**Kick-off memo: six-axis motion platform**

Builders of driving simulators, ride cinemas and test rigs ask us for a floor-standing six-axis Stewart platform that carries a complete cockpit or a row of seats. We plan 40 a year.

**What it must do**
- Carry 500 kg, with the payload's centre up to 0.5 m above the mounting plane.
- Each motion alone, from the height that suits it: 500 mm of heave, ±500 mm of surge and sway, ±20° of roll and pitch, ±30° of yaw.
- Heave at 0.25 m/s or more; accelerate at 0.3 g in heave and sway.
- Run up to eight hours a day.
- Hold its pose when power fails. Stop on an emergency button or an opened fence gate, through two independent channels.

**Where it must fit**
- At its lowest, within 2.0 x 2.0 m of floor and under 1.5 m high, so that people can board by a short stair.
- At most 500 kg without payload, for upper floors and goods lifts.
- Only the isolator and the operator's station may stand outside the footprint.
- Indoors, with dust and spilt drinks: IP54 on the moving legs.

**What it connects to**
- Hall floor: M12 anchors. Payload: M12 bolts.
- Supply: three-phase 400 V with neutral, through a 32 A IEC 60309 outlet; 9 kW of drive power.
- The customer's computer sends poses over Ethernet.

**Who builds it**
We are a small machine builder with a fabrication and machining shop. We have no moulds or casting patterns and won't buy them for this volume. Two fitters with a workshop crane assemble each platform, so no step may need all the legs held at once.

The designer's answer:

## What the brief asks of one leg

The lower joints stand in three pairs at radius 851 mm, the upper ones at 752 mm. Lowered, a leg measures 1,188 mm between its fork pin and its upper pin.

Stroke comes from tilt, not heave. With 450 mm the platform still heaves 503 mm, but 20° of roll one way needs at least 266 mm of lift and the other way allows at most 252 mm. With 500 mm it heaves 557 mm. At 280 mm of lift, ±20° of roll and pitch use strokes from 12 to 476 mm.

Thrust at rest: payload, top frame and moving leg parts are about 609 kg. A leg lengthens 0.85 mm per mm of heave at the bottom, so 609 x 9.81 / (6 x 0.85) = 1.2 kN, and 1.5 kN with 0.3 g of heave. Uneven poses are worse: I estimate 3.8 kN on one leg, still to be tested.

## Choices that set the shape

| Choice | Taken | Alternative | Why it loses |
|---|---|---|---|
| Leg drive | ball-screw cylinder | servo crank, 250 mm arm | 4.1 kN x 0.25 m = 1.0 kN m at each gearbox; this reducer is an 85 N m one |
| Motor | folded beside the barrel | in line | reducer and motor (372 mm) replace 100 mm of belt drive; the top rises from 1,313 to about 1,620 mm, over the limit |
| Lower joint | two crossed pins | spherical rod end | the pins turn through 85° and 74°; a rod end tilts about 15° each way |
| Drives | cabinet inside the base | wall cabinet | 24 leg cables would cross the fence line, outside the footprint |

## From motor to thrust

A 1.5 kW servo gives 7.2 N m at 2,000 rpm. A 3:1 planetary reducer and a 34:40 belt turn a 32 x 32 ball screw.

- **Thrust:** 7.2 x 3.53 x 0.83 = 21 N m on the screw; 2π x 21 / 0.032 = 4.1 kN rated, 12.3 kN at triple torque.
- **Speed:** 2,000 / 3.53 / 60 x 32 = 302 mm/s.
- **Reducer:** 7.2 x 3 x 3 = 65 N m at peak, against 85.
- **Belt:** 65 N m / 43.3 mm = 1.5 kN. Two spans tensioned to 0.8 kN put 1.6 kN on a shaft rated for 1.7.
- **Brake:** rated thrust back-drives the motor with 4,100 x 0.032 / 2π / 3.53 = 5.9 N m; the brake holds 16. But it sits ahead of the belt, and if that tears, the leg runs down under the riders. Before release, each screw needs a power-off brake of its own, and a sensor that trips it when the belt tears, which the motor's encoder can't see.

A 10 mm lead without the reducer would load the belt less, but would spin the screw at about 1,800 rpm for the same speed, instead of 567. I accept the heavier belt.

The 66-tooth belt sets 115.75 mm between axes, which leaves 3.25 mm between motor flange and barrel. One tooth less brings them 4 mm closer, and they collide.

A matched angular-contact pair carries the screw. The piston must not turn, so a bronze shoe slides on a key along the barrel: 21 N m / 36.5 mm / 600 mm² = 0.96 MPa at rated thrust.

## Joints that swing without binding

Below, the two pins pass each other 40 mm apart, so that each runs straight through one block. The controller allows for the offset. Above, a shaft turns in a pillow block and carries the upper pin in its flattened head. Because the rod is keyed, the leg needs one more rotation, a swivel in the rod's end.

All pins are 20 mm and run in paired needle bearings with thrust races. The upper shaft is the hard spot, since its load hangs 90 mm in front of the first of two tapered bearings 61 mm apart:

- front bearing: 12.3 x 151 / 61 = 30 kN, against about 54 kN static;
- shaft at its 34 mm relief: 12.3 kN x 83 mm / 3,860 mm³ = 265 MPa, which calls for 42CrMo4. The relief's 1 mm corners raise this locally, so fatigue there has to be worked out before release.

Up to rated thrust, polyurethane buffers end the travel before any joint does. With every leg 12 mm deep in them, 2 mm of room is left at the upper joints.

## Frames under a load in the middle

The top is an open hexagon of 60 x 30 tube with three spokes. M12 bolts go through six sleeves in the long sides; the hub takes M10. A payload over the hub is the bending case. Two three-armed plates, 5 mm thick, run across the hub in one piece, so no weld carries the whole moment there. Where their blends end, 510 mm inside the leg joints, each spoke sees (1.64 kN x 510 mm + 0.36 kN x 103 mm) / 14,060 mm³ = 62 MPa if the outer frame takes no share. The second term is the legs' outward push below the frame.

The base is 50 x 30 tube with diagonals to three 15 mm pads. Ten sleeves take the floor anchors, one on either side of each pad among them. Each front pad reaches only 10 mm over the front rail, so the welds at that corner alone would have little margin with riders above. A gusset of 50 x 6 flat therefore stands under the pad's outer edge, from the front rail to the side. If one end took a leg's whole 12.3 kN, its two upright welds, 44 mm long with a 2 mm throat, would see 12,300 / (2 x 44 x 2) = 70 MPa.

## Power, air and stopping inside the base

Six drives stand in pairs, each pair facing a cable notch. Nine kilowatts are 9,000 / (1.73 x 400) = 13 A before losses and power factor, behind a 20 A breaker. Two floor fans pull air through louvres, past the drives and last past the braking resistors, which hang behind a wall of their own.

Stop button and gate switch each have two channels into a safety relay. It opens two contactors in series and two brake relays in series, so the brakes fall in even if a drive's output sticks.

Our own controller board takes poses over Ethernet and sends leg lengths to the drives over CAN. Each leg has four cables: power, encoder and two limit switches. They hang from a clip on the belt housing, loop over the base and enter through a notch. None goes to the top frame.

## How the main families are made

Forty platforms mean 240 legs: enough for our own barrel and belt-box profiles, too few for castings without patterns.

| Pieces | Material | Process | What it asks of the shape |
|---|---|---|---|
| Frame tubes, gussets, sleeves, hub | S235; spokes S355 | saw, weld, powder coat | straight cuts and mitres |
| Pads; top cover plates | S235; S355 | laser | pad holes made in a jig after welding |
| Brackets, cross blocks, rod forks | C45 | mill | bores in line |
| Rear forks | 7075-T6 | mill | ears reamed in line |
| Bearing housings, end caps, pillow blocks, gear and motor plates | 6061-T6 | mill | round seats, open access |
| Barrels, belt boxes | 6063-T6 | extrude, saw, drill | constant section; bore used as drawn |
| Pistons | 6061-T6 | turn, mill | key channel open to both ends |
| Rods, rod ends | C45 | turn, grind, chrome | threads at the ends |
| Pins, swivel studs | 16MnCr5 | turn, harden, grind | relief grooves |
| Swivel shafts | 42CrMo4 | turn, mill, grind | flats on a round head |
| Cover panels, lid | DC01 | punch and bend; laser | open bends |
| Drive brackets, resistor wall | 5052-H32 | laser, bend | left bare to earth the devices |

Bought: motors, reducers, screws, belts, pulleys, bearings, seals, buffers, drives, switchgear and fans.

## One leg at a time

1. Weld the frames and drill the pads.
2. Wire the cabinet and the legs' cables, then lower the cover.
3. Build each cylinder on the bench.
4. Stand the top frame on a support at its lowest height.
5. Bolt on a bracket, slide the leg in sideways, pin it below and bolt its pillow block above. Repeat for the next leg.
6. Connect plugs and switches, grease, test the stop circuits and calibrate.

Pins, swivels, screw and shoe have grease points. For a belt change the platform is first lowered and propped, because a leg without its belt has no brake. Then the end covers come off, the motor plate is slackened, the lower pulley flanges come off, and the belt is drawn down off the pulleys and out at an end.

## Check against the brief

- **Payload 500 kg:** met for bending over the hub with the platform level and at rest, 62 MPa against a yield of 355. With the centre 0.5 m up, thrust in the worst pose and the frame's stress and fatigue must be calculated, then tested.
- **Heave 500 mm:** met, 557.
- **Surge and sway ±500 mm:** met at 210 mm of lift, with strokes from 41 to 468 mm.
- **Roll and pitch ±20°:** met at 280 mm of lift.
- **Yaw ±30°:** met between 155 and 359 mm of lift.
- **Heave speed 0.25 m/s:** met, 0.33 at the top, where it is slowest.
- **0.3 g:** thrust suffices in level heave; sway to be tested. The welds at the front pads' corners would have little margin without the gussets, and must run all round.
- **Eight hours a day:** to be tested, once the life of screws, bearings and belts has been calculated.
- **Holding and stopping:** brake torque met while the belts are whole, missed with one torn: the screw brakes' size and place have to be worked out; the stop circuits to be tested on each platform.
- **Floor 2.0 x 2.0 m:** met, about 1.79 x 1.72 over the leaning legs.
- **Outside the footprint:** met; main switch and stop station only, besides the switch on the customer's gate.
- **Height 1.5 m:** met, 1.313. That leaves 187 mm for the screw brakes, which will lengthen the legs; the motions above must then be worked out again.
- **Mass 500 kg:** met, about 439 (base 116, top 49, six legs at 45.7). That overruns my planning budget of 380 kg. The screw brakes come on top, with 61 kg of room.
- **IP54 on the legs:** to be tested.
- **Anchors, payload bolts and Ethernet:** met, with ten and six sleeves for M12 and a lead with an RJ45 plug.
- **Supply:** the 32 A plug with neutral is met; 9 kW isn't yet. With losses and power factor the wiring plan allows each drive 3 A, so six take 18 A. With up to 2.4 A for the 24 V supply, one phase can reach 20.4 A, just over the 20 A of breaker and mains filter. Both must grow before release, and the leads behind them must be checked against the larger breaker.
- **Our shop:** met; no moulds or patterns, and each leg is fixed at both ends before the next.

Trade-offs I accept: the largest motions can't be combined. Heavy payloads belong on the six sleeves rather than on the hub alone.

One I don't accept: the buffers stop a leg at rated thrust but not at peak, where the limit switches must act, and these report to the very drive that may have failed. Before release, the buffers must stop a leg within 12 mm when it runs into them at 302 mm/s and its motor keeps pushing with 12.3 kN. Their length and hardness have to be worked out for that. The model doesn't have these changes yet: it still lacks the screw brakes and their belt-tear sensors, and it still has the 20 A breaker and filter, and the buffers that stop a leg only up to rated thrust.

design.py (build123d, millimetres) builds the pieces and their assembly, and ends with product, the parts list, where each made piece names the folder of its shop programs. Its other words: bodies: what moves as one, the first standing still; joins: how the copies of a body hold; joints: a tree, each at 0 in the pose drawn; loops: pins that close a linkage; couples: gears, screws, belts and cables; cables: drawn only; order: each copy with the way it comes from, and how far; show: about six seconds of the product at work; beside: lies by the product; carries: the load of its use; yearly: how many are made in a year; spec: the ratings, loads, sizes and flows of such a product; drives: what moves each axis; tools: tool points with their payload. Part 1 of 4:

FILE: design.py
"""Six-axis Stewart motion platform: six folded electric cylinders between a tube base and a hexagonal top frame."""

import math
from collections import namedtuple

from build123d import *


sin = lambda degrees: math.sin(math.radians(degrees))
cos = lambda degrees: math.cos(math.radians(degrees))
tan = lambda degrees: math.tan(math.radians(degrees))
PX, NX, PY, NY, PZ, NZ = (1, 0, 0), (-1, 0, 0), (0, 1, 0), (0, -1, 0), (0, 0, 1), (0, 0, -1)
BOTH = (1, -1)
ON = (Align.CENTER, Align.CENTER, Align.MIN)
PITCH = {3: 0.5, 4: 0.7, 5: 0.8, 6: 1, 8: 1.25, 10: 1.5, 12: 1.75, 16: 2}  # ISO 261, coarse
CLEAR = {3: 3.4, 4: 4.5, 5: 5.5, 6: 6.6, 8: 9, 10: 11, 12: 13, 16: 17.5}  # ISO 273
LEAD_IN, RELIEF_R, WINDOW_R = 0.5, 1, 10
DRILL_POINT = 140

# A set of like holes. kind: drill, ream, bore or tap; way: the face's outward normal; head, sunk: a counterbore; cone: a countersink.
Holes = namedtuple("Holes", "kind d depth way at blind head sunk cone pitch", defaults=(False, 0, 0, 0, 0))
# A turned piece along z. outside, inside: steps (d, from, to, chamfer); grooves, recesses, reliefs (round-cornered): (d, from, to); threads: (d, pitch, from, to, male).
Turned = namedtuple("Turned", "outside inside grooves recesses reliefs threads", defaults=((),) * 5)


def grid(dx, dy, z, x=0):
    return [(x + i * dx, j * dy, z) for i in BOTH for j in BOTH]


def polar(r, angles, z, x=0):
    return [(x + r * cos(a), r * sin(a), z) for a in angles]


# ---------------------------------------------------------------- sizes: the six axes
LOW_ANGLES = (90, 210, 330)  # the lower pairs; the upper pairs lie half way between them
LOW_R, LOW_S = 851, 104  # lower joints: radius, half the spacing of a pair
TOP_R, TOP_S, TOP_Z = 752, 96, 1180  # upper joints, with the legs retracted
PIN_OFFSET = 40  # the fork pin lies this far above the bracket pin
STROKE, OVERTRAVEL = 500, 10
LEAD, REDUCTION = 32, 3  # ball screw and planetary reducer
MOTOR_NM, MOTOR_RPM, OVERLOAD, EFFICIENCY = 7.2, 2000, 3, 0.83
PAYLOAD_KG = 500

# ---------------------------------------------------------------- sizes: frames
TUBE_W, BASE_H, TOP_H, SPOKE_W = 30, 50, 60, 40
TUBE_WALL, TIE_WALL = 2, 1.5  # the ties only square the base and carry the cabinet
BASE_W, BASE_FRONT, BASE_BACK = 1760, -640, 930
BASE_MID, BASE_D = (BASE_FRONT + BASE_BACK) / 2, BASE_BACK - BASE_FRONT
INNER_X, INNER_Y = BASE_W / 2 - TUBE_W, BASE_D / 2 - TUBE_W
DIAGONAL_X, DIAGONAL_ANGLE = 50, 41
BRACE_X, BRACE_ANGLE = 505, 49
GUSSET_X, GUSSET_ANGLE, GUSSET_T = 712.5, 60, 6  # a flat on edge under each front pad's outer edge, clear of the pad's tapped holes
# Sawn tubes: length on the centre line, mitre at the start, mitre at the end.
TUBES = {
    "rail": (BASE_W - TUBE_W, 45, -45),
    "rear": (BASE_W - TUBE_W, 45, -45),
    "side": (BASE_D - TUBE_W, 45, -45),
    "spine": (2 * INNER_Y, 0, 0),
    "cross": (INNER_X - TUBE_W / 2, 0, 0),
    "diagonal": ((INNER_X - DIAGONAL_X) / cos(DIAGONAL_ANGLE), DIAGONAL_ANGLE - 90, DIAGONAL_ANGLE),
    "brace": ((INNER_X - BRACE_X) / cos(BRACE_ANGLE), BRACE_ANGLE - 90, BRACE_ANGLE),
}
PAD_T, LOW_PAD_W, LOW_PAD_L = 15, 156, 360
FRAME_R, FRAME_HALF, TOP_PAD_W = 694, 174, 110  # top frame: outside of a short side, half its length
LONG_R, LONG_HALF = FRAME_R * cos(60) + FRAME_HALF * sin(60), FRAME_R * sin(60) - FRAME_HALF * cos(60)
# Two three-armed cover plates, flush with the frame, are the spokes' flanges: they carry the payload's moment across the hub in one piece
STAR_T, STAR_BLEND, STAR_R = 5, 400, FRAME_R - TUBE_W
HUB_AF, HUB_H = 80, TOP_H - 2 * STAR_T  # the hub lies between the plates, which are at their widest there
TOP_TUBES = {
    "short": (2 * FRAME_HALF - TUBE_W * tan(30), 30, -30),
    "long": (2 * LONG_HALF - TUBE_W * tan(30), 30, -30),
    "spoke": (STAR_R - HUB_AF / 2, 0, 0),
}
TUBES |= TOP_TUBES
Section = namedtuple("Section", "w h wall r")
SECTIONS = {**dict.fromkeys(("rail", "rear", "side"), Section(TUBE_W, BASE_H, TUBE_WALL, 3)),
            **dict.fromkeys(("spine", "cross", "diagonal", "brace"), Section(TUBE_W, BASE_H, TIE_WALL, 3)),
            **dict.fromkeys(("short", "long"), Section(TUBE_W, TOP_H, TUBE_WALL, 3)), "spoke": Section(SPOKE_W, HUB_H, TUBE_WALL, 4)}

SLEEVE_D, SLEEVE_HOLE = 18, 18.25  # welded-in sleeves, so that M12 bolts clamp on solid steel
ANCHOR_X = {"rear": LOW_PAD_L / 2 + 30, "rail": 630}  # every pad has an anchor on either side, which takes the pull of its two legs


def tube_holes(name, *xs):
    """Through both walls; a negative place is measured from the far end."""
    return [Holes("drill", SLEEVE_HOLE, SECTIONS[name].h, PZ, [(x % TUBES[name][0], 0, SECTIONS[name].h / 2) for x in xs])]


TUBE_HOLES = {
    "side": tube_holes("side", 120, TUBES["side"][0] / 2, -120),  # M12 floor anchors
    **{name: tube_holes(name, *[TUBES[name][0] / 2 + s * x for s in BOTH]) for name, x in ANCHOR_X.items()},
    "long": tube_holes("long", 80, -80),  # M12 payload bolts
}
HUB_PCD = 60  # six M10 for a payload that stands over the hub, round an M16 for a DIN 580 lifting eye
HUB_HOLES = [Holes("tap", 16, 30, PZ, [(0, 0, HUB_H)], True), Holes("tap", 10, 20, PZ, polar(HUB_PCD / 2, range(0, 360, 60), HUB_H), True)]
STAR_HOLES = [(x, y, CLEAR[holes.d]) for holes in HUB_HOLES for x, y, _ in holes.at]

# ---------------------------------------------------------------- sizes: joints
PIN_D, PIN_UNDER = 20, 0.005  # a pin is ground h5, as its needles ask, and slides through its two H7 ears by hand
PIN_FIT = PIN_D - PIN_UNDER
LOCK_D, LOCK_L, LOCK_FLAT, LOCK_FLAT_W = 6, 12, PIN_D / 2 - 1, 8  # a set screw in the crown of the ear at the pin's head locks it on a flat
NEEDLE_D, NEEDLE_L = 26, 14  # the drawn cup of a combined needle bearing, RAX 720 type
NEEDLE_SEAT, NEEDLE_BORE = NEEDLE_D - 0.02, PIN_D + 0.04  # N6; the needles' inner circle, in the middle of F8
THRUST_D, THRUST_T, THRUST_SEAT, THRUST_SUNK = 35, 4, 35.2, 2.3  # its thrust race
NEEDLE = Turned([(NEEDLE_D, -NEEDLE_L, 0, 0.5), (THRUST_D, 0, THRUST_T, 0)], [(NEEDLE_BORE, -NEEDLE_L, THRUST_T, 0)])
JOINT_SHIM, END_PLAY = (PIN_D + 0.1, THRUST_D, 0.3), 0.06  # a shim at each ear, chosen from 0.1 to 0.5 thick to leave this end play
EAR_GAP, O_RING_CORD = THRUST_T - THRUST_SUNK + JOINT_SHIM[2] + END_PLAY / 2, 2.5  # an O-ring round each thrust race is squeezed a fifth in this gap
NIPPLE_TAP, GREASE_HOLE = 8, 2.5  # grease goes down a pin's axis and out between its two bearings
YOKE_IN, YOKE_OUT, YOKE_BASE_T, YOKE_ROOT, YOKE_LEAD = 50, 70, 12, 2, 0.4
Yoke = namedtuple("Yoke", "long wide reach ear corner window channel")
# The bracket's window drains the joint; its channel (width, depth) clears the rear fork's ears when the leg lies lowest
BRACKET = Yoke(long=146, wide=146, reach=66, ear=28, corner=4, window=(88, 94), channel=(60, 4))
FORK = Yoke(long=2 * YOKE_OUT, wide=90, reach=58, ear=30, corner=0, window=None, channel=None)
YOKE_LOCK = (YOKE_IN + YOKE_OUT) / 2
BRACKET_BOLTS, BRACKET_DOWELS = grid(58, 56, YOKE_BASE_T), [(0, j * 60, YOKE_BASE_T) for j in BOTH]
DOWEL_D, DOWEL_L, DOWEL_HOLE = 8, 16, 10  # the lower hole of each is blind, so that no dowel drops out
FORK_BOLTS = grid(34, 30, 0)


def pin_holes(yoke):
    return Holes("ream", PIN_D, 2 * YOKE_OUT, PX, [(YOKE_OUT, 0, yoke.reach)])


def lock_hole(ear, x, y, z):
    """Down through the crown of an ear whose bore is at (x, y, z)."""
    return Holes("tap", LOCK_D, ear - LOCK_FLAT, PZ, [(x, y, z + ear)])


def yoke_lock(yoke):
    return lock_hole(yoke.ear, YOKE_LOCK, 0, yoke.reach)


BRACKET_HOLES = [pin_holes(BRACKET), Holes("drill", CLEAR[12], YOKE_BASE_T, NZ, [(x, y, 0) for x, y, _ in BRACKET_BOLTS]),
                 Holes("ream", DOWEL_D, YOKE_BASE_T, NZ, [(x, y, 0) for x, y, _ in BRACKET_DOWELS])]
FORK_HOLES = [pin_holes(FORK), Holes("tap", 10, YOKE_BASE_T, NZ, FORK_BOLTS)]
LOW_PAD_HOLES = [Holes("tap", 12, PAD_T, PZ, [(x, y + s * LOW_S, PAD_T) for s in BOTH for x, y, _ in BRACKET_BOLTS]),
                 Holes("ream", DOWEL_D, DOWEL_HOLE, PZ, [(x, y + s * LOW_S, PAD_T) for s in BOTH for x, y, _ in BRACKET_DOWELS], True)]
CROSS_BAR, CROSS_HALF, CROSS_EDGE = PIN_OFFSET, YOKE_IN - EAR_GAP, 7
CROSS_HOLES = [Holes("bore", NEEDLE_SEAT, 2 * CROSS_HALF, PX, [(CROSS_HALF, 0, 0)]), Holes("bore", NEEDLE_SEAT, 2 * CROSS_HALF, PY, [(0, CROSS_HALF, PIN_OFFSET)])]
CROSS_SEATS = [((s * CROSS_HALF, 0, 0), (s, 0, 0)) for s in BOTH] + [((0, s * CROSS_HALF, PIN_OFFSET), (0, s, 0)) for s in BOTH]
PIN_HEAD_T, PIN_OVER, END_THREAD = 6, 0.1, 14  # a pin stands out of its fork, so that the cap seats on the pin
CAP_D, CAP_T = 28, 6
PIN_CAP = Turned([(CAP_D, 0, CAP_T, 1)])
PIN_CAP_HOLES = [Holes("drill", CLEAR[6], CAP_T, PZ, [(0, 0, CAP_T)], cone=13.44)]  # ISO 10642


def grease_way(thread, top, outlet):
    """The nipple's thread, its core drill run on down the axis, and a cross hole at z = outlet."""
    seat = Holes("tap", thread, NIPPLE_TAP, PZ, [(0, 0, top)])
    return [seat, Holes("drill", round(thread - PITCH[thread] + 0.01, 1), top - outlet + 2, PZ, seat.at, True), Holes("drill", GREASE_HOLE, PIN_D / 2, PX, [(PIN_FIT / 2, 0, outlet)])]


def pin_sizes(grip, head, outlet):
    tip = -grip - PIN_OVER
    return (Turned([(PIN_FIT, tip, 0, 1), (head, 0, PIN_HEAD_T, 1)], reliefs=[(PIN_D - 1, -3, 0)]),
            [Holes("tap", 6, END_THREAD, NZ, [(0, 0, tip)], True), *grease_way(6, PIN_HEAD_T, outlet)])


JOINT_PIN, JOINT_PIN_HOLES = pin_sizes(2 * YOKE_OUT, 34, -41)
JOINT_PIN_FLAT = YOKE_LOCK - YOKE_OUT
ROD_FORK_IN, ROD_FORK_OUT, ROD_FORK_R, ROD_FORK_SLOT, ROD_FORK_L = 19, 35, 24, 58, 90
ROD_FORK_SHOULDER, ROD_FORK_NECK, ROD_FORK_LOCK = 68, 40, (ROD_FORK_IN + ROD_FORK_OUT) / 2
NICK_DEEP, NICK_HALF, NICK_X = 9, 8, ROD_FORK_R + 1  # a 90 degree nick in each edge of the slot's floor clears the swivel shaft
FORK_PIN, FORK_PIN_HOLES = pin_sizes(2 * ROD_FORK_OUT, 30, -ROD_FORK_OUT)
FORK_PIN_FLAT = ROD_FORK_LOCK - ROD_FORK_OUT
STUD_THREAD, STUD_PITCH, SET_SCREW_Z = 27, 2, -77  # ISO 15552 rod thread
ROD_FORK_HOLES = [Holes("tap", STUD_THREAD, ROD_FORK_L - ROD_FORK_SLOT, NZ, [(0, 0, -ROD_FORK_L)], pitch=STUD_PITCH),
                  Holes("ream", PIN_D, 2 * ROD_FORK_OUT, PY, [(0, ROD_FORK_OUT, 0)]),
                  Holes("tap", 6, (ROD_FORK_NECK - STUD_THREAD) / 2 + 1, PX, [(ROD_FORK_NECK / 2, 0, SET_SCREW_Z)]),
                  lock_hole(ROD_FORK_R, 0, -ROD_FORK_LOCK, 0)]
PILLOW_FRONT, PILLOW_UP, PILLOW_HALF, PILLOW_ROUND, PILLOW_FOOT, PILLOW_FOOT_T, PILLOW_ROOT = TOP_R - FRAME_R, 58, 40, 24, 78, 16, 5
PILLOW_BACK, PILLOW_EDGE, PILLOW_EDGE_END = 15, 6, 28  # under the foot the front is set back and chamfered, so that the rod fork swings 49 degrees inward
TAPER_ID, TAPER_OD, TAPER_T, SEAL_ID, SEAL_T, SEAL_ROOM = 35, 62, 18, 45, 7, 8  # 32007 bearings and 45 x 62 x 7 seals
PILLOW_SEAT, PILLOW_SEAT_D, PILLOW_BORE = SEAL_ROOM + TAPER_T, TAPER_OD - 0.04, 54  # P7
SHAFT_SHIM = (25, 35, 1)  # DIN 988, chosen to preload the bearings when the cap is screwed down hard
PILLOW_BOLTS = [(x, s * 55, PILLOW_UP) for x in (-48, -98) for s in BOTH]
PILLOW_DOWELS = [(-73, s * 62, PILLOW_UP) for s in BOTH]
PILLOW_HOLES = [Holes("tap", 10, PILLOW_FOOT_T + PILLOW_ROOT, PZ, PILLOW_BOLTS), Holes("ream", DOWEL_D, DOWEL_HOLE, PZ, PILLOW_DOWELS, True)]
LOW_PAD_WINDOW, TOP_PAD_WINDOW = BRACKET.window, (44, 70)  # under the brackets and over the pillow blocks, so that these seat on their rims
TOP_PAD_HOLES = [Holes("drill", CLEAR[10], PAD_T, NZ, [(x, y + s * TOP_S, 0) for s in BOTH for x, y, _ in PILLOW_BOLTS]),
                 Holes("ream", DOWEL_D, PAD_T, NZ, [(x, y + s * TOP_S, 0) for s in BOTH for x, y, _ in PILLOW_DOWELS])]
HEAD_D, HEAD_START, HEAD_END, HEAD_FLAT, HEAD_FLAT_END = 54, -36, 22, ROD_FORK_IN - EAR_GAP, -60
SHAFT_SEAT, SHAFT_END = -PILLOW_FRONT - PILLOW_BACK - SEAL_ROOM, -PILLOW_FRONT - TOP_PAD_W + SEAL_ROOM + SHAFT_SHIM[2]
SHAFT = Turned([(TAPER_ID + 0.03, SHAFT_END, SHAFT_SEAT, 1), (SEAL_ID, SHAFT_SEAT, HEAD_START, 1), (HEAD_D, HEAD_START, HEAD_END, 1)],
               reliefs=[(TAPER_ID - 1, SHAFT_SEAT - 3, SHAFT_SEAT)])
SHAFT_HOLES = [Holes("tap", 10, 24, NZ, [(0, 0, SHAFT_END)], True), Holes("bore", NEEDLE_SEAT, 2 * HEAD_FLAT, PY, [(0, HEAD_FLAT, 0)])]
SHAFT_CAP_T, SHAFT_CAP_SUNK = 25, 17
SHAFT_CAP = Turned([(SEAL_ID, 0, SHAFT_CAP_T, 1)], [(CLEAR[10], 0, SHAFT_CAP_T - SHAFT_CAP_SUNK, 0.3), (18, SHAFT_CAP_T - SHAFT_CAP_SUNK, SHAFT_CAP_T, 0.5)])
TOP_PAD_Z = TOP_Z + PILLOW_UP
TOP_TUBE_Z = TOP_PAD_Z + PAD_T + TOP_H / 2


# ---------------------------------------------------------------- the frames of the legs
def facing(point, way, x=None):
    return Location(Plane(point, x_dir=x, z_dir=way))


def point(frame, *xyz):
    return (frame * Pos(*xyz)).position


def heading(frame, *xyz):
    return point(frame, *xyz) - frame.position


def leg_frames(angle, side, platform=Location()):
    """Where each link of one leg stands; platform moves the top frame from its retracted place."""
    bracket = Rot(0, 0, angle) * Pos(LOW_R, side * LOW_S, BASE_H + PAD_T)
    pillow = platform * Rot(0, 0, angle + 60 * side) * Pos(TOP_R, -side * TOP_S, TOP_Z)
    low, top, radial, out = point(bracket, 0, 0, BRACKET.reach), pillow.position, heading(bracket, *PX), heading(pillow, *PX)
    up = (top - low - radial * (top - low).dot(radial)).normalized()
    pin = low + up * PIN_OFFSET
    along = (top - pin).normalized()
    across = along.cross(out).normalized()
    return {"bracket": bracket, "cross": facing(low, up, radial), "leg": facing(pin, along, radial.cross(up).cross(along)),
            "fork": facing(top, along, across.cross(along)), "shaft": facing(top, out, across.cross(out)), "pillow": pillow, "length": (top - pin).length}


LEG_PLACES = [(angle, side) for angle in LOW_ANGLES for side in (-1, 1)]
LEGS = [leg_frames(*place) for place in LEG_PLACES]
LEG_L = LEGS[0]["length"]

# ---------------------------------------------------------------- sizes: belt housing (heights along the leg, from the fork pin)
BOX_Z, BOX_H, BOX_OUT, BOX_IN, BOX_HALF = 56, 84, -70, 180, 74
BOX_FLOOR, BOX_WALL, BOX_LIP, BOX_LIP_H, BOX_ROUND = 11, 6, 11, 16, 2  # a closed section, so that each gasket seats all round
BOX_GROOVE, BOX_GROOVE_W, BOX_SCREW_Y = FORK.reach - BOX_Z, FORK.wide + 0.1, BOX_HALF - BOX_LIP / 2
PLATE_SCREWS = [(x, s * BOX_SCREW_Y) for x in (-42, 42, 152) for s in BOTH]
COVER_SCREWS = [(s * (BOX_SCREW_Y - 1), z) for s in BOTH for z in (BOX_LIP_H / 2, BOX_H - BOX_LIP_H / 2)]
BOX_HOLES = [Holes("drill", CLEAR[10], BOX_FLOOR - BOX_GROOVE, PZ, [(y, x, BOX_FLOOR) for x, y, _ in FORK_BOLTS], cone=22.4),  # ISO 10642: flush, so that the belt passes over them
             Holes("tap", 5, 12, PZ, [(x, y, BOX_H) for x, y in PLATE_SCREWS], True),
             Holes("tap", 5, 12, NX, [(BOX_OUT, y, z) for y, z in COVER_SCREWS], True), Holes("tap", 5, 12, PX, [(BOX_IN, y, z) for y, z in COVER_SCREWS], True)]
END_T, GASKET_T, GASKET_FITTED, GASKET_RIM = 5, 1.5, 1.2, 12
END_HOLES = [Holes("drill", CLEAR[5], END_T, PZ, [(y, z - BOX_H / 2, END_T) for y, z in COVER_SCREWS], cone=11.2)]  # ISO 10642
PLATE_Z, PLATE_T = BOX_Z + BOX_H, 16
BELT_PITCH, BELT_TEETH, BELT_W, BELT_BACK, BELT_CORD = 8, 66, 30, 2.2, 0.69  # HTD 528-8M-30
MOTOR_TEETH, SCREW_TEETH = 34, 40
pitch_r = lambda teeth: teeth * BELT_PITCH / (2 * math.pi)
BELT_RUNS, PULLEY_STEP = (BELT_TEETH - (MOTOR_TEETH + SCREW_TEETH) / 2) * BELT_PITCH, pitch_r(SCREW_TEETH) - pitch_r(MOTOR_TEETH)
MOTOR_X = round((BELT_RUNS + math.sqrt(BELT_RUNS ** 2 - 8 * PULLEY_STEP ** 2)) / 4, 2)
TIE, TIE_SUNK = 36, 10.5  # four M10 on a 72 square, ISO 15552
ANGULAR_ID, ANGULAR_OD, ANGULAR_T, ANGULAR_SUNK, ANGULAR_LIP = 25, 62, 17, 3, 52  # a matched pair of 7305 bearings, back to back: the locknut closes it to its preload
ANGULAR_SEAT = ANGULAR_OD - 0.02  # a light press, fit M6
BEARING_SHIM = (50, ANGULAR_OD - 0.2, 0.5)  # DIN 988, chosen so that the gear plate nips the outer rings
SUPPORT_RING = (ANGULAR_ID + 0.05, 35, 2)  # DIN 988 SS, hardened: widens the screw's shoulder to the bearing's abutment
CLAMP_X, CLAMP_Y, CLAMP_SLOT = 30, 54, 5
LUG_T, LUG_W, LUG_H, LUG_SCREW_Y, PLATE_WINDOW = 6, 66, 27, 24, 100
PLATE_HOLES = [Holes("drill", CLEAR[10], PLATE_T, NZ, grid(TIE, TIE, 0), head=17.5, sunk=TIE_SUNK),
               Holes("drill", CLEAR[5], PLATE_T, PZ, [(x, y, PLATE_T) for x, y in PLATE_SCREWS], head=9, sunk=6),
               Holes("tap", 5, 12, PX, [(BOX_IN, s * LUG_SCREW_Y, PLATE_T / 2) for s in BOTH], True)]
SLED_Z, SLED_BACK, SLED_FRONT, SLED_W, SLED_T, SLED_CORNER = PLATE_Z + PLATE_T, 56, 60, 124, 10, 6  # the sliding motor plate
CUP_D, WELL_D, WELL_DEEP, WELL_FLOOR = PLATE_WINDOW - 1, 91, 18, 9  # its cup sinks the reducer through the gear plate, so that the belt runs at mid-shaft
WELL_Z = SLED_T - WELL_DEEP
CUP_Z, SLED_HOLE = WELL_Z - WELL_FLOOR, 40
GEAR_PILOT, GEAR_PILOT_L, GEAR_PCD, GEAR_D = 68, 5, 80, 90  # output face of a 90-frame planetary reducer
GEAR_SHAFT, GEAR_SHAFT_L, GEAR_REACH = 22, 36, 46  # its shaft, with a DIN 332 DS M8 centre hole
GEAR_SCREWS = polar(GEAR_PCD / 2, (45, 135, 225, 315), 0)
SLED_HOLES = [Holes("drill", CLEAR[6], WELL_FLOOR, NZ, [(x, y, CUP_Z) for x, y, _ in GEAR_SCREWS], cone=13.44), Holes("tap", 6, SLED_T, NZ, grid(CLAMP_X, CLAMP_Y, 0)),
              Holes("tap", 5, SLED_FRONT - WELL_D / 2 + 0.5, PX, [(SLED_FRONT, 0, SLED_T / 2)])]
CLIP_D, CLIP_W, CLIP_T, CLIP_REACH = 18, 12, 2, 19  # DIN 3016 clip under a screw of the lug: relieves the leg's four cables
LUG_HOLES = [(s * LUG_SCREW_Y, PLATE_T / 2 - 1) for s in BOTH] + [(0, PLATE_T + SLED_T / 2 - 1)]
GEAR_Z, MOTOR_Z = SLED_Z + WELL_Z, 288
GEAR_L = MOTOR_Z - GEAR_Z
MOTOR_W, MOTOR_PILOT, MOTOR_PCD, MOTOR_SHAFT, MOTOR_SHAFT_L = 130, 110, 145, 22, 55  # 130-frame servo flange
MOTOR_FLANGE_T, MOTOR_BODY, MOTOR_NOTCH, MOTOR_L, MOTOR_CAP_D, MOTOR_CAP_L = 12, 126, 42, 204, 86, 28
CAP_BOSS, CAP_BOSS_L, CAP_SCREW_HEAD = 14, 22, 7  # four screws hold the encoder's cap
MOTOR_SCREWS = polar(MOTOR_PCD / 2, (45, 135, 225, 315), 0)
MOTOR_TURNS = (0, 0, 0, 0, -90, 0)  # the front right motor has its sockets toward the back
for leg, turn in zip(LEGS, MOTOR_TURNS):
    leg["motor"] = leg["leg"] * Pos(MOTOR_X, 0, MOTOR_Z) * Rot(0, 0, turn)
HUB_SCREW, HUB_SLIT, HUB_ACCESS = (16, 5, GEAR_L - 14), 1.5, 10  # the reducer's clamping hub
Plug = namedtuple("Plug", "z turn")  # low angled M17 sockets on the motor's inner face: their plugs lie along it and clear the cabinet's cover
POWER_PLUG, ENCODER_PLUG = Plug(103, 0), Plug(163, 40)
SOCKET_BASE, SOCKET_T, SOCKET_D, SOCKET_UP, SOCKET_OUT, SOCKET_THREAD, SOCKET_L, MOTOR_PLUG_L = 26, 3, 20, 18, 14, 17, 9, 54
JOURNAL_D, KEY_W, KEY_L, KEY_SUNK, KEYWAY_DEEP = 20, 6, 28, 3.5, 2.8  # DIN 6885 A 6 x 6 x 28
PULLEY_Z = GEAR_Z - GEAR_REACH  # both shafts end here, flush with their pulleys
PULLEY_FACE, PULLEY_RIM, PULLEY_RIM_T, PULLEY_HUB, SHOULDER_Z, END_TAP = 34, 2.6, 1.5, 36, 142, 19
# A pulley's seat: the shaft's diameter, where its shoulder is along the leg, and the pulley's teeth.
Hub = namedtuple("Hub", "d end teeth")
SCREW_HUB, MOTOR_HUB = Hub(JOURNAL_D, SHOULDER_Z, SCREW_TEETH), Hub(GEAR_SHAFT, PULLEY_Z + GEAR_SHAFT_L, MOTOR_TEETH)
tip_r = lambda hub: pitch_r(hub.teeth) - BELT_CORD
GROOVE_R, GROOVE_DEEP, GROOVE_FLARE, TOOTH_ROUND = 2.7, 3.5, 6, 0.8  # ISO 13050 H8M tooth space
TAPER_BUSH_D, TAPER_BUSH_L, TAPER_SLIT, TAPER_SCREW_D = 57, 25, 2, 9.5  # size 1610: its two screws draw it into the pulley, and it closes on the keyed shaft
FLANGE_D, FLANGE_T, FLANGE_BOLT = 104, 3, 8  # the lower flanges come off for the belt


# ---------------------------------------------------------------- sizes: cylinder
BARREL_Z, BARREL_L, BARREL_W, BARREL_CORNER, BORE = 205, 820, 95, 8, 82
SPIGOT = BORE - 0.3  # the end caps centre in the bore, which is used as drawn
SLOT_Y, SLOT_D, SLOT_MOUTH, SLOT_X = 19, 4.2, 3, 44.5  # C-slots for 4 mm round cylinder switches
LINE_Y, LINE_W, LINE_DEEP = 33, 1.6, 0.8
RAIL_W, RAIL_T, RAIL_X, RAIL_SEAT = 11.8, 8, 34, 12.2  # the key that stops the piston turning, with ground flanks
RAIL_PITCH, RAIL_COUNT, RAIL_FIRST, RAIL_END = 45, 17, 70, 8
RAIL_SCREWS = [RAIL_FIRST + k * RAIL_PITCH for k in range(RAIL_COUNT)]
RAIL_L = RAIL_SCREWS[-1] - RAIL_FIRST + 2 * RAIL_END
RAIL_HOLES = [Holes("tap", 4, RAIL_T, PX, [(RAIL_T, 0, z - RAIL_FIRST + RAIL_END) for z in RAIL_SCREWS])]
GREASE_Z = 412  # near half stroke a needle nozzle reaches through this port into the piston's funnels: one feeds the screw, one the key shoe
GRUB_Z, TIE_THREAD = BARREL_L - 12, 28
BARREL_WALL = (BARREL_W - BORE) / 2
BARREL_HOLES = [Holes("drill", CLEAR[4], BARREL_W / 2 - RAIL_X - RAIL_T, PX, [(BARREL_W / 2, 0, z) for z in RAIL_SCREWS], cone=8.96),
                Holes("tap", 6, BARREL_WALL + 0.5, NX, [(-BARREL_W / 2, 0, GREASE_Z)]),
                *[Holes("tap", 5, BARREL_WALL + 0.5, (0, s, 0), [(0, s * BARREL_W / 2, GRUB_Z)]) for s in BOTH],
                Holes("tap", 10, TIE_THREAD, NZ, grid(TIE, TIE, 0)), Holes("tap", 10, TIE_THREAD, PZ, grid(TIE, TIE, BARREL_L))]
HOUSING_L, HOUSING_SPIGOT, HOUSING_HOLE, BUMPER_SUNK = BARREL_Z - SLED_Z, 6, 34, 3
ANGULAR_Z = SLED_Z - ANGULAR_SUNK
HOUSING_SEAT, HOUSING_RELIEF, BREATHER_Z = 2 * ANGULAR_T - ANGULAR_SUNK, 3, 41
HOUSING_HOLES = [Holes("drill", CLEAR[10], HOUSING_L, NZ, grid(TIE, TIE, 0)), Holes("tap", 10, 8, PX, [(BARREL_W / 2, 0, BREATHER_Z)], pitch=1),
                 Holes("drill", 9, (BARREL_W - HOUSING_HOLE) / 2 + 1, PX, [(BARREL_W / 2, 0, BREATHER_Z)])]
CAP_Z, CAP_L, CAP_SPIGOT, NOSE_D, NOSE_L = BARREL_Z + BARREL_L, 28, 18, 66, 50
ROD_D, ROD_PLAY, ROD_BORE, ROD_L = 50, 0.1, 42, 662  # ground under size: with 0.02 of chrome the rod is 49.94, fit f8
BUSH_D, BUSH_L, WIPER_D, WIPER_T = 55, 60, 60, 7
CAP_HOLES = [Holes("drill", CLEAR[10], CAP_L, PZ, grid(TIE, TIE, CAP_L), head=17.5, sunk=TIE_SUNK)]
GUIDE_BUSH = Turned([(BUSH_D + 0.06, 0, BUSH_L, 1)], [(ROD_D, 0, BUSH_L, 0.5)])  # ISO 3547, runs dry: pressed into an H7 seat its bore is 50.00 to 50.11
# The rod's swivel: a keyed rod between two universal joints needs one more turn
COLLAR_D, COLLAR_AF, COLLAR_T, END_FLANGE, END_AF = 35, 30, 13, 17, 46
COLLAR_FLAT_H, END_FLAT_H, SWIVEL_L = 6, 9, 30
END_SEAL_D, END_SEAL_T, SWIVEL_PLAY = 42, 4, 0.03  # a lip seal runs on the stud's collar; the locknut sets the end play
END_L, END_THREAD_D, ROD_THREAD_D, FINE = SWIVEL_L + THRUST_T + END_SEAL_T, 44, 48, 1.5
STUD_Z = LEG_L - ROD_FORK_L - COLLAR_T
END_Z = STUD_Z - THRUST_T - SWIVEL_L
ROD_END = Turned([(END_THREAD_D, 0, END_L - END_FLANGE, 1), (ROD_D - ROD_PLAY, END_L - END_FLANGE, END_L, 1)],
                 [(NEEDLE_SEAT, 0, SWIVEL_L, LEAD_IN), (THRUST_SEAT, SWIVEL_L, END_L - END_SEAL_T, 0.3), (END_SEAL_D, END_L - END_SEAL_T, END_L, 0.3)],
                 grooves=[(END_THREAD_D - 2.3, END_L - END_FLANGE - 4, END_L - END_FLANGE)], threads=[(END_THREAD_D, FINE, 0, END_L - END_FLANGE - 4, True)])
STUD_GRIP, STUD_TAIL, STUD_NOSE = 2 * THRUST_T + SWIVEL_L + SWIVEL_PLAY, 12, ROD_FORK_L - ROD_FORK_SLOT
STUD = Turned([(PIN_D, -STUD_GRIP - STUD_TAIL, -STUD_GRIP, 1), (PIN_FIT, -STUD_GRIP, 0, 0), (COLLAR_D, 0, COLLAR_T, 0.5), (STUD_THREAD, COLLAR_T, COLLAR_T + STUD_NOSE, 1.5)],
              reliefs=[(PIN_D - 1.6, -STUD_GRIP - 1, 2 - STUD_GRIP), (PIN_D - 1, -3, 0), (STUD_THREAD - 3, COLLAR_T, COLLAR_T + 5)],
              threads=[(PIN_D, 1, -STUD_GRIP - STUD_TAIL, -STUD_GRIP - 1, True), (STUD_THREAD, STUD_PITCH, COLLAR_T + 5, COLLAR_T + STUD_NOSE, True)])
STUD_HOLES = grease_way(8, COLLAR_T + STUD_NOSE, -THRUST_T - SWIVEL_L / 2)
ROD_Z, ROD_THREAD_L, ROD_SOCKET = END_Z + END_L - END_FLANGE - ROD_L, 31, 26
ROD = Turned([(ROD_THREAD_D, 0, ROD_THREAD_L, 1), (ROD_D - ROD_PLAY, ROD_THREAD_L, ROD_L, 0.5)], [(ROD_BORE, 0, ROD_L - ROD_SOCKET, 0.5), (END_THREAD_D, ROD_L - ROD_SOCKET, ROD_L, 0.5)],
             grooves=[(ROD_THREAD_D - 2.2, ROD_THREAD_L - 4, ROD_THREAD_L)], recesses=[(END_THREAD_D + 0.5, ROD_L - ROD_SOCKET, ROD_L - ROD_SOCKET + 4)],
             threads=[(ROD_THREAD_D, FINE, 0, ROD_THREAD_L - 4, True), (END_THREAD_D, FINE, ROD_L - ROD_SOCKET + 4, ROD_L, False)])
# Piston, nut and screw
NUT_D, NUT_L, NUT_FLANGE, NUT_FLANGE_T, NUT_AF, NUT_PCD, SCREW_D = 50, 107, 80, 13, 62, 65, 31  # DIN 69051 nut, 32 x 32
NUT_SCREWS = polar(NUT_PCD / 2, (45, 90, 135, 225, 270, 315), 0)  # their low heads clear the bearing housing while the rear buffer gives
PISTON_D, PISTON_L, PISTON_SOCKET, WAIST_D, WAIST = 81, 189, 30, 62, (72, 146)
PISTON_PASSAGE = ROD_BORE  # the screw's tip bush runs on into it while the front buffer gives
RING_D, RING_LIP, RING_W, RINGS, MAGNET_D, MAGNET_W, MAGNET_Z = 77, 78.4, 15, (6, 168), 74, 6, 61
# The bronze key shoe spans the piston's waist and lies in both lands. It takes the screw's torque on one flank
SHOE_L, SHOE_W, SHOE_X, SHOE_T, SHOE_CORNER, SHOE_Z, SHOE_PLAY, SHOE_GRIP = 140, 20, 29, 10, 6, 95, 0.1, 0.04
SHOE_FLOOR, SHOE_LEAD = RAIL_X - SHOE_X - 0.5, (0.5, 4)
# Its grease goes round the nut in a ring groove, through the shoe's floor, along it and up both flanks
FEED_D, FEED_RING, FEED_W, FEED_DEEP, FEED_PITCH, FEED_ACROSS, FUNNEL_Z = 3, 53, 4, 1.5, 45, 15, 125
PISTON = Turned([(RING_LIP, 0, RINGS[0] + RING_W, 1), (PISTON_D, RINGS[0] + RING_W, RINGS[1], 0.5), (RING_LIP, RINGS[1], PISTON_L, 1)],
                [(NUT_D, 0, NUT_L + 2, 1), (PISTON_PASSAGE, NUT_L + 2, PISTON_L - PISTON_SOCKET, 0.5), (ROD_THREAD_D, PISTON_L - PISTON_SOCKET, PISTON_L, 0.5)],
                grooves=[*[(RING_D, z, z + RING_W) for z in RINGS], (MAGNET_D, MAGNET_Z, MAGNET_Z + MAGNET_W), (WAIST_D, *WAIST)],
                recesses=[(ROD_THREAD_D + 0.5, PISTON_L - PISTON_SOCKET, PISTON_L - PISTON_SOCKET + 4), (FEED_RING, SHOE_Z - FEED_W / 2, SHOE_Z + FEED_W / 2)],
                threads=[(ROD_THREAD_D, FINE, PISTON_L - PISTON_SOCKET + 4, PISTON_L, False)])
PISTON_Z = ROD_Z + PISTON_SOCKET - PISTON_L
PISTON_HOLES = [Holes("tap", 8, 15, NZ, NUT_SCREWS, True), Holes("drill", FEED_D, SHOE_X - NUT_D / 2, PX, [(SHOE_X, 0, SHOE_Z)]),
                Holes("drill", FEED_D, (WAIST_D - PISTON_PASSAGE) / 2 + 1, NX, [(-WAIST_D / 2, 0, z) for z in (FUNNEL_Z, SHOE_Z)], cone=8)]
CHANNEL_W, CHANNEL_X, RING_PLAY, BORE_PLAY = 14, 33, 0.1, 0.4
TIP_Z, TIP_L, TIP_D, TIP_VENTS = 930, 20, ROD_BORE - 0.5, polar(17, (0, 120, 240), 0)
TIP_BUSH = Turned([(TIP_D, 0, TIP_L, 1)], [(JOURNAL_D - 0.1, 0, TIP_L, LEAD_IN)])
TIP_HOLES = [Holes("drill", 3, TIP_L, NZ, TIP_VENTS)]
REAR_BUMPER = (36, 50, 20)
FRONT_BUMPER = (52, NOSE_D, round(CAP_Z - NOSE_L - PISTON_Z - PISTON_L - STROKE - OVERTRAVEL))
SWITCH_L, SWITCH_D, SWITCH_W = 22, 4.15, 2.9  # drop-in switches, in the two open side faces: each goes in through the mouth of its slot
SWITCH_Z = [PISTON_Z + MAGNET_Z + MAGNET_W / 2 + travel for travel in (-OVERTRAVEL, STROKE + OVERTRAVEL)]  # each trips about 5 before its middle, and slides to be set
STRIP_L, STRIP_FOOT, STRIP_LEAD, STRIP_PLAY = 560, 0.4, 0.1, 0.04  # a soft strip snaps into the slot over the upper switch's lead and keeps it there

# ---------------------------------------------------------------- sizes: cabinet
FLOOR_D, FLOOR_T = 960, 3
FLOOR_Z = BASE_H + FLOOR_T
SKIRT_R, KNEE_Z, LID_Z, SHEET_T, SHEET_BEND, LID_T, LID_LAP, SEAM = 410, 235, 282, 1.2, 1.2, 1.5, 18, 0.15
KNEE_H, BEVEL = KNEE_Z - FLOOR_Z, LID_Z - LID_T - KNEE_Z
LID_R = SKIRT_R - BEVEL - 1
LOUVRE_L, LOUVRE_W, LOUVRE_H, LOUVRE_PITCH, LOUVRE_ROW, LOUVRE_TOP = 62, 12, 5, 80, 35, 200 - FLOOR_Z
LOUVRES = [(i * LOUVRE_PITCH, LOUVRE_TOP - j * LOUVRE_ROW) for j in range(3) for i in range(-2, 3)]
NOTCH_W, NOTCH_H, TRIM_W = 60, 62, 4
COVER_SCREW_Y, COVER_SCREW_Z, COVER_HOLE = 210, 16, 8.5
STEP_D, STEP_L, STEP_THREAD, STEP_HEAD, STEP_HEAD_T = 7, 2.5, 7, 11, 2.7  # DIN 923 M5 x 2.5: it tightens on its shoulder and doesn't draw the sheet in
COVER_PLAY = STEP_L - SHEET_T  # between the cover and its lugs
ANGLE_W, ANGLE_T, ANGLE_L, ANGLE_H, ANGLE_TIP, ANGLE_LEAN = 30, 4, 20, 34, 20, 25  # the cover's lugs: their tips lean inward and lead it down
COVER_LUG_HOLES = [Holes("tap", 5, ANGLE_T, NX, [(0, COVER_SCREW_Z, 0)])]
HANDLE_R, HANDLE_ANGLES, HANDLE_PITCH, HANDLE_H = 312, (60, 150, 240, 330), 84, 32
LID_HOLES = [(HANDLE_R * cos(a) - s * HANDLE_PITCH / 2 * sin(a), HANDLE_R * sin(a) + s * HANDLE_PITCH / 2 * cos(a)) for a in HANDLE_ANGLES for s in BOTH]
PLAIN_ANGLES = tuple(a + 60 for a in LOW_ANGLES)
# All that the cover hides
DRIVE_W, DRIVE_H, DRIVE_D, DRIVE_Y, DRIVE_Z, DRIVE_TAB, DRIVE_TAB_T = 85, 150, 175, 50, 26, 16, 3
STAND_R, STAND_W, STAND_H, STAND_FOOT, STAND_T, STAND_BEND, STAND_SCREWS = 110, 186, 194, 48, 5, 7.5, [(-37, s * 60) for s in BOTH]
DRIVE_SCREWS = (6 - DRIVE_TAB, DRIVE_H + DRIVE_TAB - 6)
STAND_HOLES = [Holes("tap", 5, STAND_T, PX, [(0, s * DRIVE_Y, DRIVE_Z + z) for s in BOTH for z in DRIVE_SCREWS])]
# The braking resistors hang on edge over the fans, with air between them, on the far side of a wall that shields the drives and the board from them.
RESISTOR_L, RESISTOR_W, RESISTOR_T, RESISTOR_TAB, RESISTOR_PITCH, RESISTOR_Y, RESISTOR_Z = 215, 30, 60, 3.5, 200, 112, (80, 135, 190)
WALL_R, WALL_W, WALL_H, WALL_SCREWS = 275, 450, 215, [(-37, y) for y in (-170, -60, 60, 170)]
WALL_HOLES = [Holes("tap", 4, STAND_T, PX, [(0, s * RESISTOR_Y + t * RESISTOR_PITCH / 2, z) for s in BOTH for t in BOTH for z in RESISTOR_Z])]
# Two fans draw air in by the louvres, past the drives and last past the resistors, and blow it out through the floor.
FAN_W, FAN_T, FAN_PITCH, FAN_HOLE, FAN_R, FAN_Y = 120, 25, 105, 116, 340, 80
FAN_SCREWS = grid(FAN_PITCH / 2, FAN_PITCH / 2, 0)
GRILLE_W, GRILLE_PITCH, GRILLE_HALVES = 8, 12, (28, 41, 49, 53, 54, 53, 49, 41, 28)
DIN_W, DIN_H, DIN_T, DIN_L, DIN_R, DIN_PITCH = 35, 7.5, 1, 340, 265, 326  # EN 60715 rail
FILTER_R, FILTER_PITCH, FILTER_TAB = 360, 170, 2
CLAMP_R, CLAMP_T, CLAMP_PITCH, CLAMP_FOOT = 390, 16, 78, 5
BOARD_L, BOARD_W, BOARD_T, BOARD_UP = 100, 80, 1.6, 10  # in the middle of the floor
BOARD_SCREWS = grid(BOARD_W / 2 - 5, BOARD_L / 2 - 5, 0)
BOARD_PLUGS = {"supply": (-31, -30), "stop": (-31, -8), "bus": (-31, 20), "host": (29.4, -12)}
JACK_PEG, JACK_PEG_PITCH = 3.25, 11.4  # the two pegs of the RJ45 socket
POWER_AT, SUPPLY_AT, FAN_AT = 150, 30, 270  # the three bays between the pairs of drives
EARTH_STUD = (190, 0)


def bay(angle):
    """On the cabinet floor, x outward."""
    return Pos(0, 0, FLOOR_Z) * Rot(0, 0, angle)


FANS = [bay(FAN_AT) * Pos(FAN_R, s * FAN_Y) for s in BOTH]
GRILLE = [[(*tuple(point(fan, i * half, (k - len(GRILLE_HALVES) // 2) * GRILLE_PITCH + j * GRILLE_W / 2, 0))[:2], 3) for i, j in ((1, -1), (1, 1), (-1, 1), (-1, -1))]
          for fan in FANS for k, half in enumerate(GRILLE_HALVES)]
FLOOR_SPOTS = {
    "stand": [bay(a) * Pos(STAND_R + x, y) for a in LOW_ANGLES for x, y in STAND_SCREWS] + [bay(FAN_AT) * Pos(WALL_R + x, y) for x, y in WALL_SCREWS],
    "fan": [fan * Pos(p) for fan in FANS for p in FAN_SCREWS],
    "rail": [bay(a) * Pos(DIN_R, s * DIN_PITCH / 2) for a in (POWER_AT, SUPPLY_AT) for s in BOTH],
    "filter": [bay(POWER_AT) * Pos(FILTER_R, s * FILTER_PITCH / 2) for s in BOTH],
    "clamp": [bay(a) * Pos(CLAMP_R + CLAMP_T / 2, s * CLAMP_PITCH / 2) for a in LOW_ANGLES for s in BOTH],
    "earth": [bay(POWER_AT) * Pos(*EARTH_STUD)],
    "board": [bay(FAN_AT) * Pos(x, y) for x, y, _ in BOARD_SCREWS],
}
FLOOR_HOLES = [Holes("tap", d, FLOOR_T, PZ, [(p.position.X, p.position.Y, FLOOR_T) for name in names for p in FLOOR_SPOTS[name]])
               for d, names in ((4, ("stand", "fan", "rail", "filter", "clamp", "earth")), (3, ("board",)))]


# ---------------------------------------------------------------- features
def steps_outline(steps, inside=False):
    """(radius, z) along the steps of a turned face, each outside corner chamfered."""
    out, way = [], -1 if inside else 1
    for k, (d, z0, z1, edge) in enumerate(steps):
        for near, z, into in ((k - 1, z0, 1), (k + 1, z1, -1)):
            rise = way * (d - steps[near][0]) / 2 if 0 <= near < len(steps) else edge
            c = max(min(edge, rise), 0)
            out += [(d / 2 - way * c, z), (d / 2, z + into * c)][::into]
    return out


def revolved(outline, mode=Mode.ADD):
    corners = [p for k, p in enumerate(outline) if math.dist(p, outline[k - 1]) > 1e-6]
    with BuildSketch(Plane.XZ) as half:
        Polygon(*corners, align=None)
    return revolve(half.sketch, Axis.Z, mode=mode)


def band(bore, d, z0, z1, mode=Mode.ADD):
    return revolved([(bore / 2, z0), (d / 2, z0), (d / 2, z1), (bore / 2, z1)], mode)


def turned(sizes):
    ends = [(0, sizes.outside[0][1]), (0, sizes.outside[-1][2])]
    revolved(steps_outline(sizes.outside) + (steps_outline(sizes.inside, True) or ends)[::-1])
    for d, z0, z1 in sizes.grooves:
        band(d, 200, z0, z1, Mode.SUBTRACT)
    for d, z0, z1 in sizes.reliefs:
        revolve(Plane.XZ * rounded([(d / 2, z0, RELIEF_R), (100, z0), (100, z1), (d / 2, z1, RELIEF_R)]), Axis.Z, mode=Mode.SUBTRACT)
    for d, z0, z1 in sizes.recesses:
        band(0, d, z0, z1, Mode.SUBTRACT)

def core_drill(holes):
    """A tapped hole's drill, and how deep its full diameter goes when the hole is blind."""
    pitch = holes.pitch or PITCH[holes.d]
    return round(holes.d - pitch + 0.01, 1), holes.depth + 3 * pitch


def drilled(*sets):
    for holes in sets:
        r, deep = holes.d / 2, holes.depth
        if holes.head:
            outline = [(holes.head / 2, 0), (holes.head / 2, -holes.sunk), (r, -holes.sunk)]
        elif holes.cone:
            outline = [(holes.cone / 2, 0), (r, r - holes.cone / 2)]
        elif holes.kind in ("ream", "bore"):
            outline = [(r + LEAD_IN, 0), (r, -LEAD_IN)]
        else:
            outline = [(r, 0)]
        if holes.blind and holes.kind != "tap":
            outline += [(r, -deep), (0, -deep - r / tan(DRILL_POINT / 2))]
        elif holes.blind:
            core, drill_deep = core_drill(holes)
            outline += [(r, -deep), (core / 2, -deep), (core / 2, -drill_deep), (0, -drill_deep - core / 2 / tan(DRILL_POINT / 2))]
        else:
            outline += [(r, -deep), (0, -deep)]
        with BuildPart(mode=Mode.PRIVATE) as tool:
            revolved([(0, 0), *outline])
        with Locations(*[facing(p, holes.way) for p in holes.at]):
            add(tool.part, mode=Mode.SUBTRACT)


def recess(place, way, d, deep, lead=LEAD_IN):
    """A flat-bottomed round seat with a lead-in."""
    with BuildPart(mode=Mode.PRIVATE) as tool:
        revolved([(0, 0), (d / 2 + lead, 0), (d / 2, -lead), (d / 2, -deep), (0, -deep)])
    with Locations(facing(place, way)):
        add(tool.part, mode=Mode.SUBTRACT)


def block(x0, x1, y0, y1, z0, z1, mode=Mode.ADD):
    with Locations(((x0 + x1) / 2, (y0 + y1) / 2, (z0 + z1) / 2)):
        return Box(abs(x1 - x0), abs(y1 - y0), abs(z1 - z0), mode=mode)


def peg(place, way, d, length, mode=Mode.ADD):
    with Locations(facing(place, way)):
        Cylinder(d / 2, length, align=ON, mode=mode)


def rounded(corners):
    """A face from corners (x, y) or (x, y, radius)."""
    with BuildSketch(mode=Mode.PRIVATE) as outline:
        Polygon(*[c[:2] for c in corners], align=None)
        for x, y, r in (c for c in corners if len(c) > 2 and c[2]):
            fillet(outline.vertices().sort_by_distance((x, y, 0))[0], r)
    face = outline.face()
    return face if face.normal_at().Z > 0 else -face


def mirrored(half):
    """Corners of the +x half, anticlockwise, made whole."""
    return [*half, *[(-c[0], *c[1:]) for c in half[::-1]]]


def window(long, wide, x=0, y=0):
    """Corners of an opening about (x, y)."""
    return [(x + u, y + v, WINDOW_R) for u, v in mirrored([(long / 2, -wide / 2), (long / 2, wide / 2)])]


def ear_lead_in(place, way, up, r):
    """The chamfer round the inner edge of an ear, which leads the other half of the joint in."""
    with BuildPart(mode=Mode.PRIVATE) as tool:
        with BuildSketch(Plane.XZ):
            Polygon((r - YOKE_LEAD, 0), (r + YOKE_LEAD, 0), (r + YOKE_LEAD, -2 * YOKE_LEAD), align=None)
        revolve(axis=Axis.Z, revolution_arc=180)
    with Locations(facing(place, way, Vector(up).cross(Vector(way)))):
        add(tool.part, mode=Mode.SUBTRACT)


# ---------------------------------------------------------------- pieces: frames
def make_tube(name):
    (length, start, end), (w, h, wall, r) = TUBES[name], SECTIONS[name]
    with BuildPart() as tube:
        with BuildSketch(Plane.YZ.offset(-w)):
            RectangleRounded(w, h, r)
            RectangleRounded(w - 2 * wall, h - 2 * wall, r - wall, mode=Mode.SUBTRACT)
        extrude(amount=length + 2 * w)
        split(bisect_by=Plane((0, 0, 0), z_dir=(1, -tan(start), 0)), keep=Keep.TOP)
        split(bisect_by=Plane((length, 0, 0), z_dir=(1, -tan(end), 0)), keep=Keep.BOTTOM)
        drilled(*TUBE_HOLES.get(name, []))
    return tube.part


def make_base_rail():
    return make_tube("rail")


def make_base_rear_rail():
    return make_tube("rear")


def make_base_side():
    return make_tube("side")


def make_base_spine():
    return make_tube("spine")


def make_base_cross_tube():
    return make_tube("cross")


def make_base_diagonal():
    return make_tube("diagonal")


def make_base_brace():
    return make_tube("brace")


def make_top_short_tube():
    return make_tube("short")


def make_top_long_tube():
    return make_tube("long")


def make_top_spoke():
    return make_tube("spoke")


def make_sleeve(high):
    with BuildPart() as sleeve:
        band(CLEAR[12], SLEEVE_D, -high / 2, high / 2)
    return sleeve.part


def make_base_sleeve():
    return make_sleeve(BASE_H)


def make_top_sleeve():
    return make_sleeve(TOP_H)


def make_top_hub():
    with BuildPart() as hub:
        with BuildSketch():
            RegularPolygon(HUB_AF / 2, 6, major_radius=False)
        extrude(amount=HUB_H)
        drilled(*HUB_HOLES)
    return hub.part


STAR_ARM = [(STAR_R, -SPOKE_W / 2, 0), (STAR_R, SPOKE_W / 2, 0), (SPOKE_W / 2 * tan(30), SPOKE_W / 2, STAR_BLEND)]
STAR_OUTLINE = [(x * cos(a) - y * sin(a), x * sin(a) + y * cos(a), r) for a in PLAIN_ANGLES for x, y, r in STAR_ARM]


def make_top_cover_plate():
    with BuildPart() as plate:
        with BuildSketch():
            add(rounded(STAR_OUTLINE))
            for x, y, d in STAR_HOLES:
                with Locations((x, y)):
                    Circle(d / 2, mode=Mode.SUBTRACT)
        extrude(amount=STAR_T)
    return plate.part


LOW_PAD_OUTLINE = mirrored([(LOW_PAD_W / 2, -LOW_PAD_L / 2, 2), (LOW_PAD_W / 2, LOW_PAD_L / 2, 2)])
LOW_PAD_WINDOWS = [window(*LOW_PAD_WINDOW, y=s * LOW_S) for s in BOTH]
TOP_PAD_WINDOWS = [window(*TOP_PAD_WINDOW, PILLOW_DOWELS[0][0], s * TOP_S) for s in BOTH]
TOP_PAD_OUTLINE = [(0, -FRAME_HALF, 2), (0, FRAME_HALF, 2), (-TOP_PAD_W, FRAME_HALF, 2), (-TOP_PAD_W, -FRAME_HALF, 2)]


def make_base_gusset():
    """It lies along x; its ends are mitred to the front rail and the side."""
    a, half, long = GUSSET_ANGLE, GUSSET_T / 2, (INNER_X - GUSSET_X) / cos(GUSSET_ANGLE)
    with BuildPart() as gusset:
        extrude(rounded([(half / tan(a), -half), (long - half * tan(a), -half), (long + half * tan(a), half), (-half / tan(a), half)]), BASE_H / 2, both=True)
    return gusset.part


def make_base_pad():
    with BuildPart() as pad:
        extrude(rounded(LOW_PAD_OUTLINE), PAD_T)
        extrude([rounded(w) for w in LOW_PAD_WINDOWS], PAD_T, mode=Mode.SUBTRACT)
        drilled(*LOW_PAD_HOLES)
    return pad.part


def make_top_pad():
    with BuildPart() as pad:
        extrude(rounded(TOP_PAD_OUTLINE), PAD_T)
        extrude([rounded(w) for w in TOP_PAD_WINDOWS], PAD_T, mode=Mode.SUBTRACT)
        drilled(*TOP_PAD_HOLES)
    return pad.part


# ---------------------------------------------------------------- pieces: joints
def yoke_base(yoke):
    return mirrored([(yoke.long / 2, -yoke.wide / 2, yoke.corner), (yoke.long / 2, yoke.wide / 2, yoke.corner)])


def make_yoke(yoke, holes):
    """Two ears on a base plate; the pin lies along x."""
    with BuildPart() as part:
        with BuildSketch(Plane.YZ):
            Rectangle(2 * yoke.ear, yoke.reach, align=(Align.CENTER, Align.MIN))
            with Locations((0, yoke.reach)):
                Circle(yoke.ear)
        extrude(amount=YOKE_OUT, both=True)
        gap = mirrored([(YOKE_IN, YOKE_BASE_T, YOKE_ROOT), (YOKE_IN, 2 * yoke.reach)])
        extrude(Plane.XZ * rounded(gap), yoke.wide, both=True, mode=Mode.SUBTRACT)
        extrude(rounded(yoke_base(yoke)), YOKE_BASE_T)
        if yoke.window:
            extrude(rounded(window(*yoke.window)), YOKE_BASE_T, mode=Mode.SUBTRACT)
        drilled(*holes, yoke_lock(yoke))
        if yoke.channel:
            wide, deep = yoke.channel
            block(-wide / 2, wide / 2, -yoke.wide, yoke.wide, YOKE_BASE_T - deep, YOKE_BASE_T, Mode.SUBTRACT)
        recess((-YOKE_OUT, 0, yoke.reach), NX, PIN_D, 1)
        for s in BOTH:
            ear_lead_in((s * YOKE_IN, 0, yoke.reach), (-s, 0, 0), PZ, yoke.ear)
    return part.part


def make_lower_bracket():
    return make_yoke(BRACKET, BRACKET_HOLES)


def make_rear_fork():
    return make_yoke(FORK, FORK_HOLES)


def make_cross_block():
    half = CROSS_BAR / 2
    with BuildPart() as cross:
        block(-CROSS_HALF, CROSS_HALF, -half, half, -half, half)
        block(-half, half, -CROSS_HALF, CROSS_HALF, half, PIN_OFFSET + half)
        chamfer(cross.edges().filter_by(Axis.X).group_by(Axis.Z)[0] + cross.edges().filter_by(Axis.Y).group_by(Axis.Z)[-1], CROSS_EDGE)
        drilled(*CROSS_HOLES)
        for place, way in CROSS_SEATS:
            recess(place, way, THRUST_SEAT, THRUST_SUNK, 0.3)
            recess(Vector(place) - Vector(way) * THRUST_SUNK, way, NEEDLE_SEAT, 1)
    return cross.part


def make_turned(sizes, holes=()):
    with BuildPart() as part:
        turned(sizes)
        drilled(*holes)
    return part.part


def make_pin(sizes, holes, flat):
    with BuildPart() as pin:
        turned(sizes)
        drilled(*holes)
        block(LOCK_FLAT, PIN_D, -PIN_D, PIN_D, flat - LOCK_FLAT_W / 2, flat + LOCK_FLAT_W / 2, Mode.SUBTRACT)
    return pin.part


def make_joint_pin():
    return make_pin(JOINT_PIN, JOINT_PIN_HOLES, JOINT_PIN_FLAT)


def make_fork_pin():
    return make_pin(FORK_PIN, FORK_PIN_HOLES, FORK_PIN_FLAT)


def make_pin_cap():
    return make_turned(PIN_CAP, PIN_CAP_HOLES)


def make_rod_fork():
    with BuildPart(mode=Mode.PRIVATE) as nick:
        extrude(Plane.XZ * rounded([(0, -NICK_DEEP), (NICK_DEEP, 0), (-NICK_DEEP, 0)]), NICK_HALF, both=True)
        with Locations(*[facing((0, s * NICK_HALF, 0), NZ) for s in BOTH]):
            Cone(NICK_DEEP, 0, NICK_DEEP, align=ON)
    with BuildPart() as fork:
        with BuildSketch(Plane.XZ):
            Rectangle(2 * ROD_FORK_R, ROD_FORK_SHOULDER, align=(Align.CENTER, Align.MAX))
            Circle(ROD_FORK_R)
        extrude(amount=ROD_FORK_OUT, both=True)
        band(0, ROD_FORK_NECK, -ROD_FORK_L, -ROD_FORK_SHOULDER)
        gap = mirrored([(ROD_FORK_IN, -ROD_FORK_SLOT, YOKE_ROOT), (ROD_FORK_IN, ROD_FORK_SLOT)])
        extrude(Plane.YZ * rounded(gap), ROD_FORK_OUT, both=True, mode=Mode.SUBTRACT)
        with Locations(*[(s * NICK_X, 0, -ROD_FORK_SLOT) for s in BOTH]):
            add(nick.part, mode=Mode.SUBTRACT)
        drilled(*ROD_FORK_HOLES)
        recess((0, -ROD_FORK_OUT, 0), NY, PIN_D, 1)
        for s in BOTH:
            ear_lead_in((0, s * ROD_FORK_IN, 0), (0, -s, 0), PZ, ROD_FORK_R)
    return fork.part
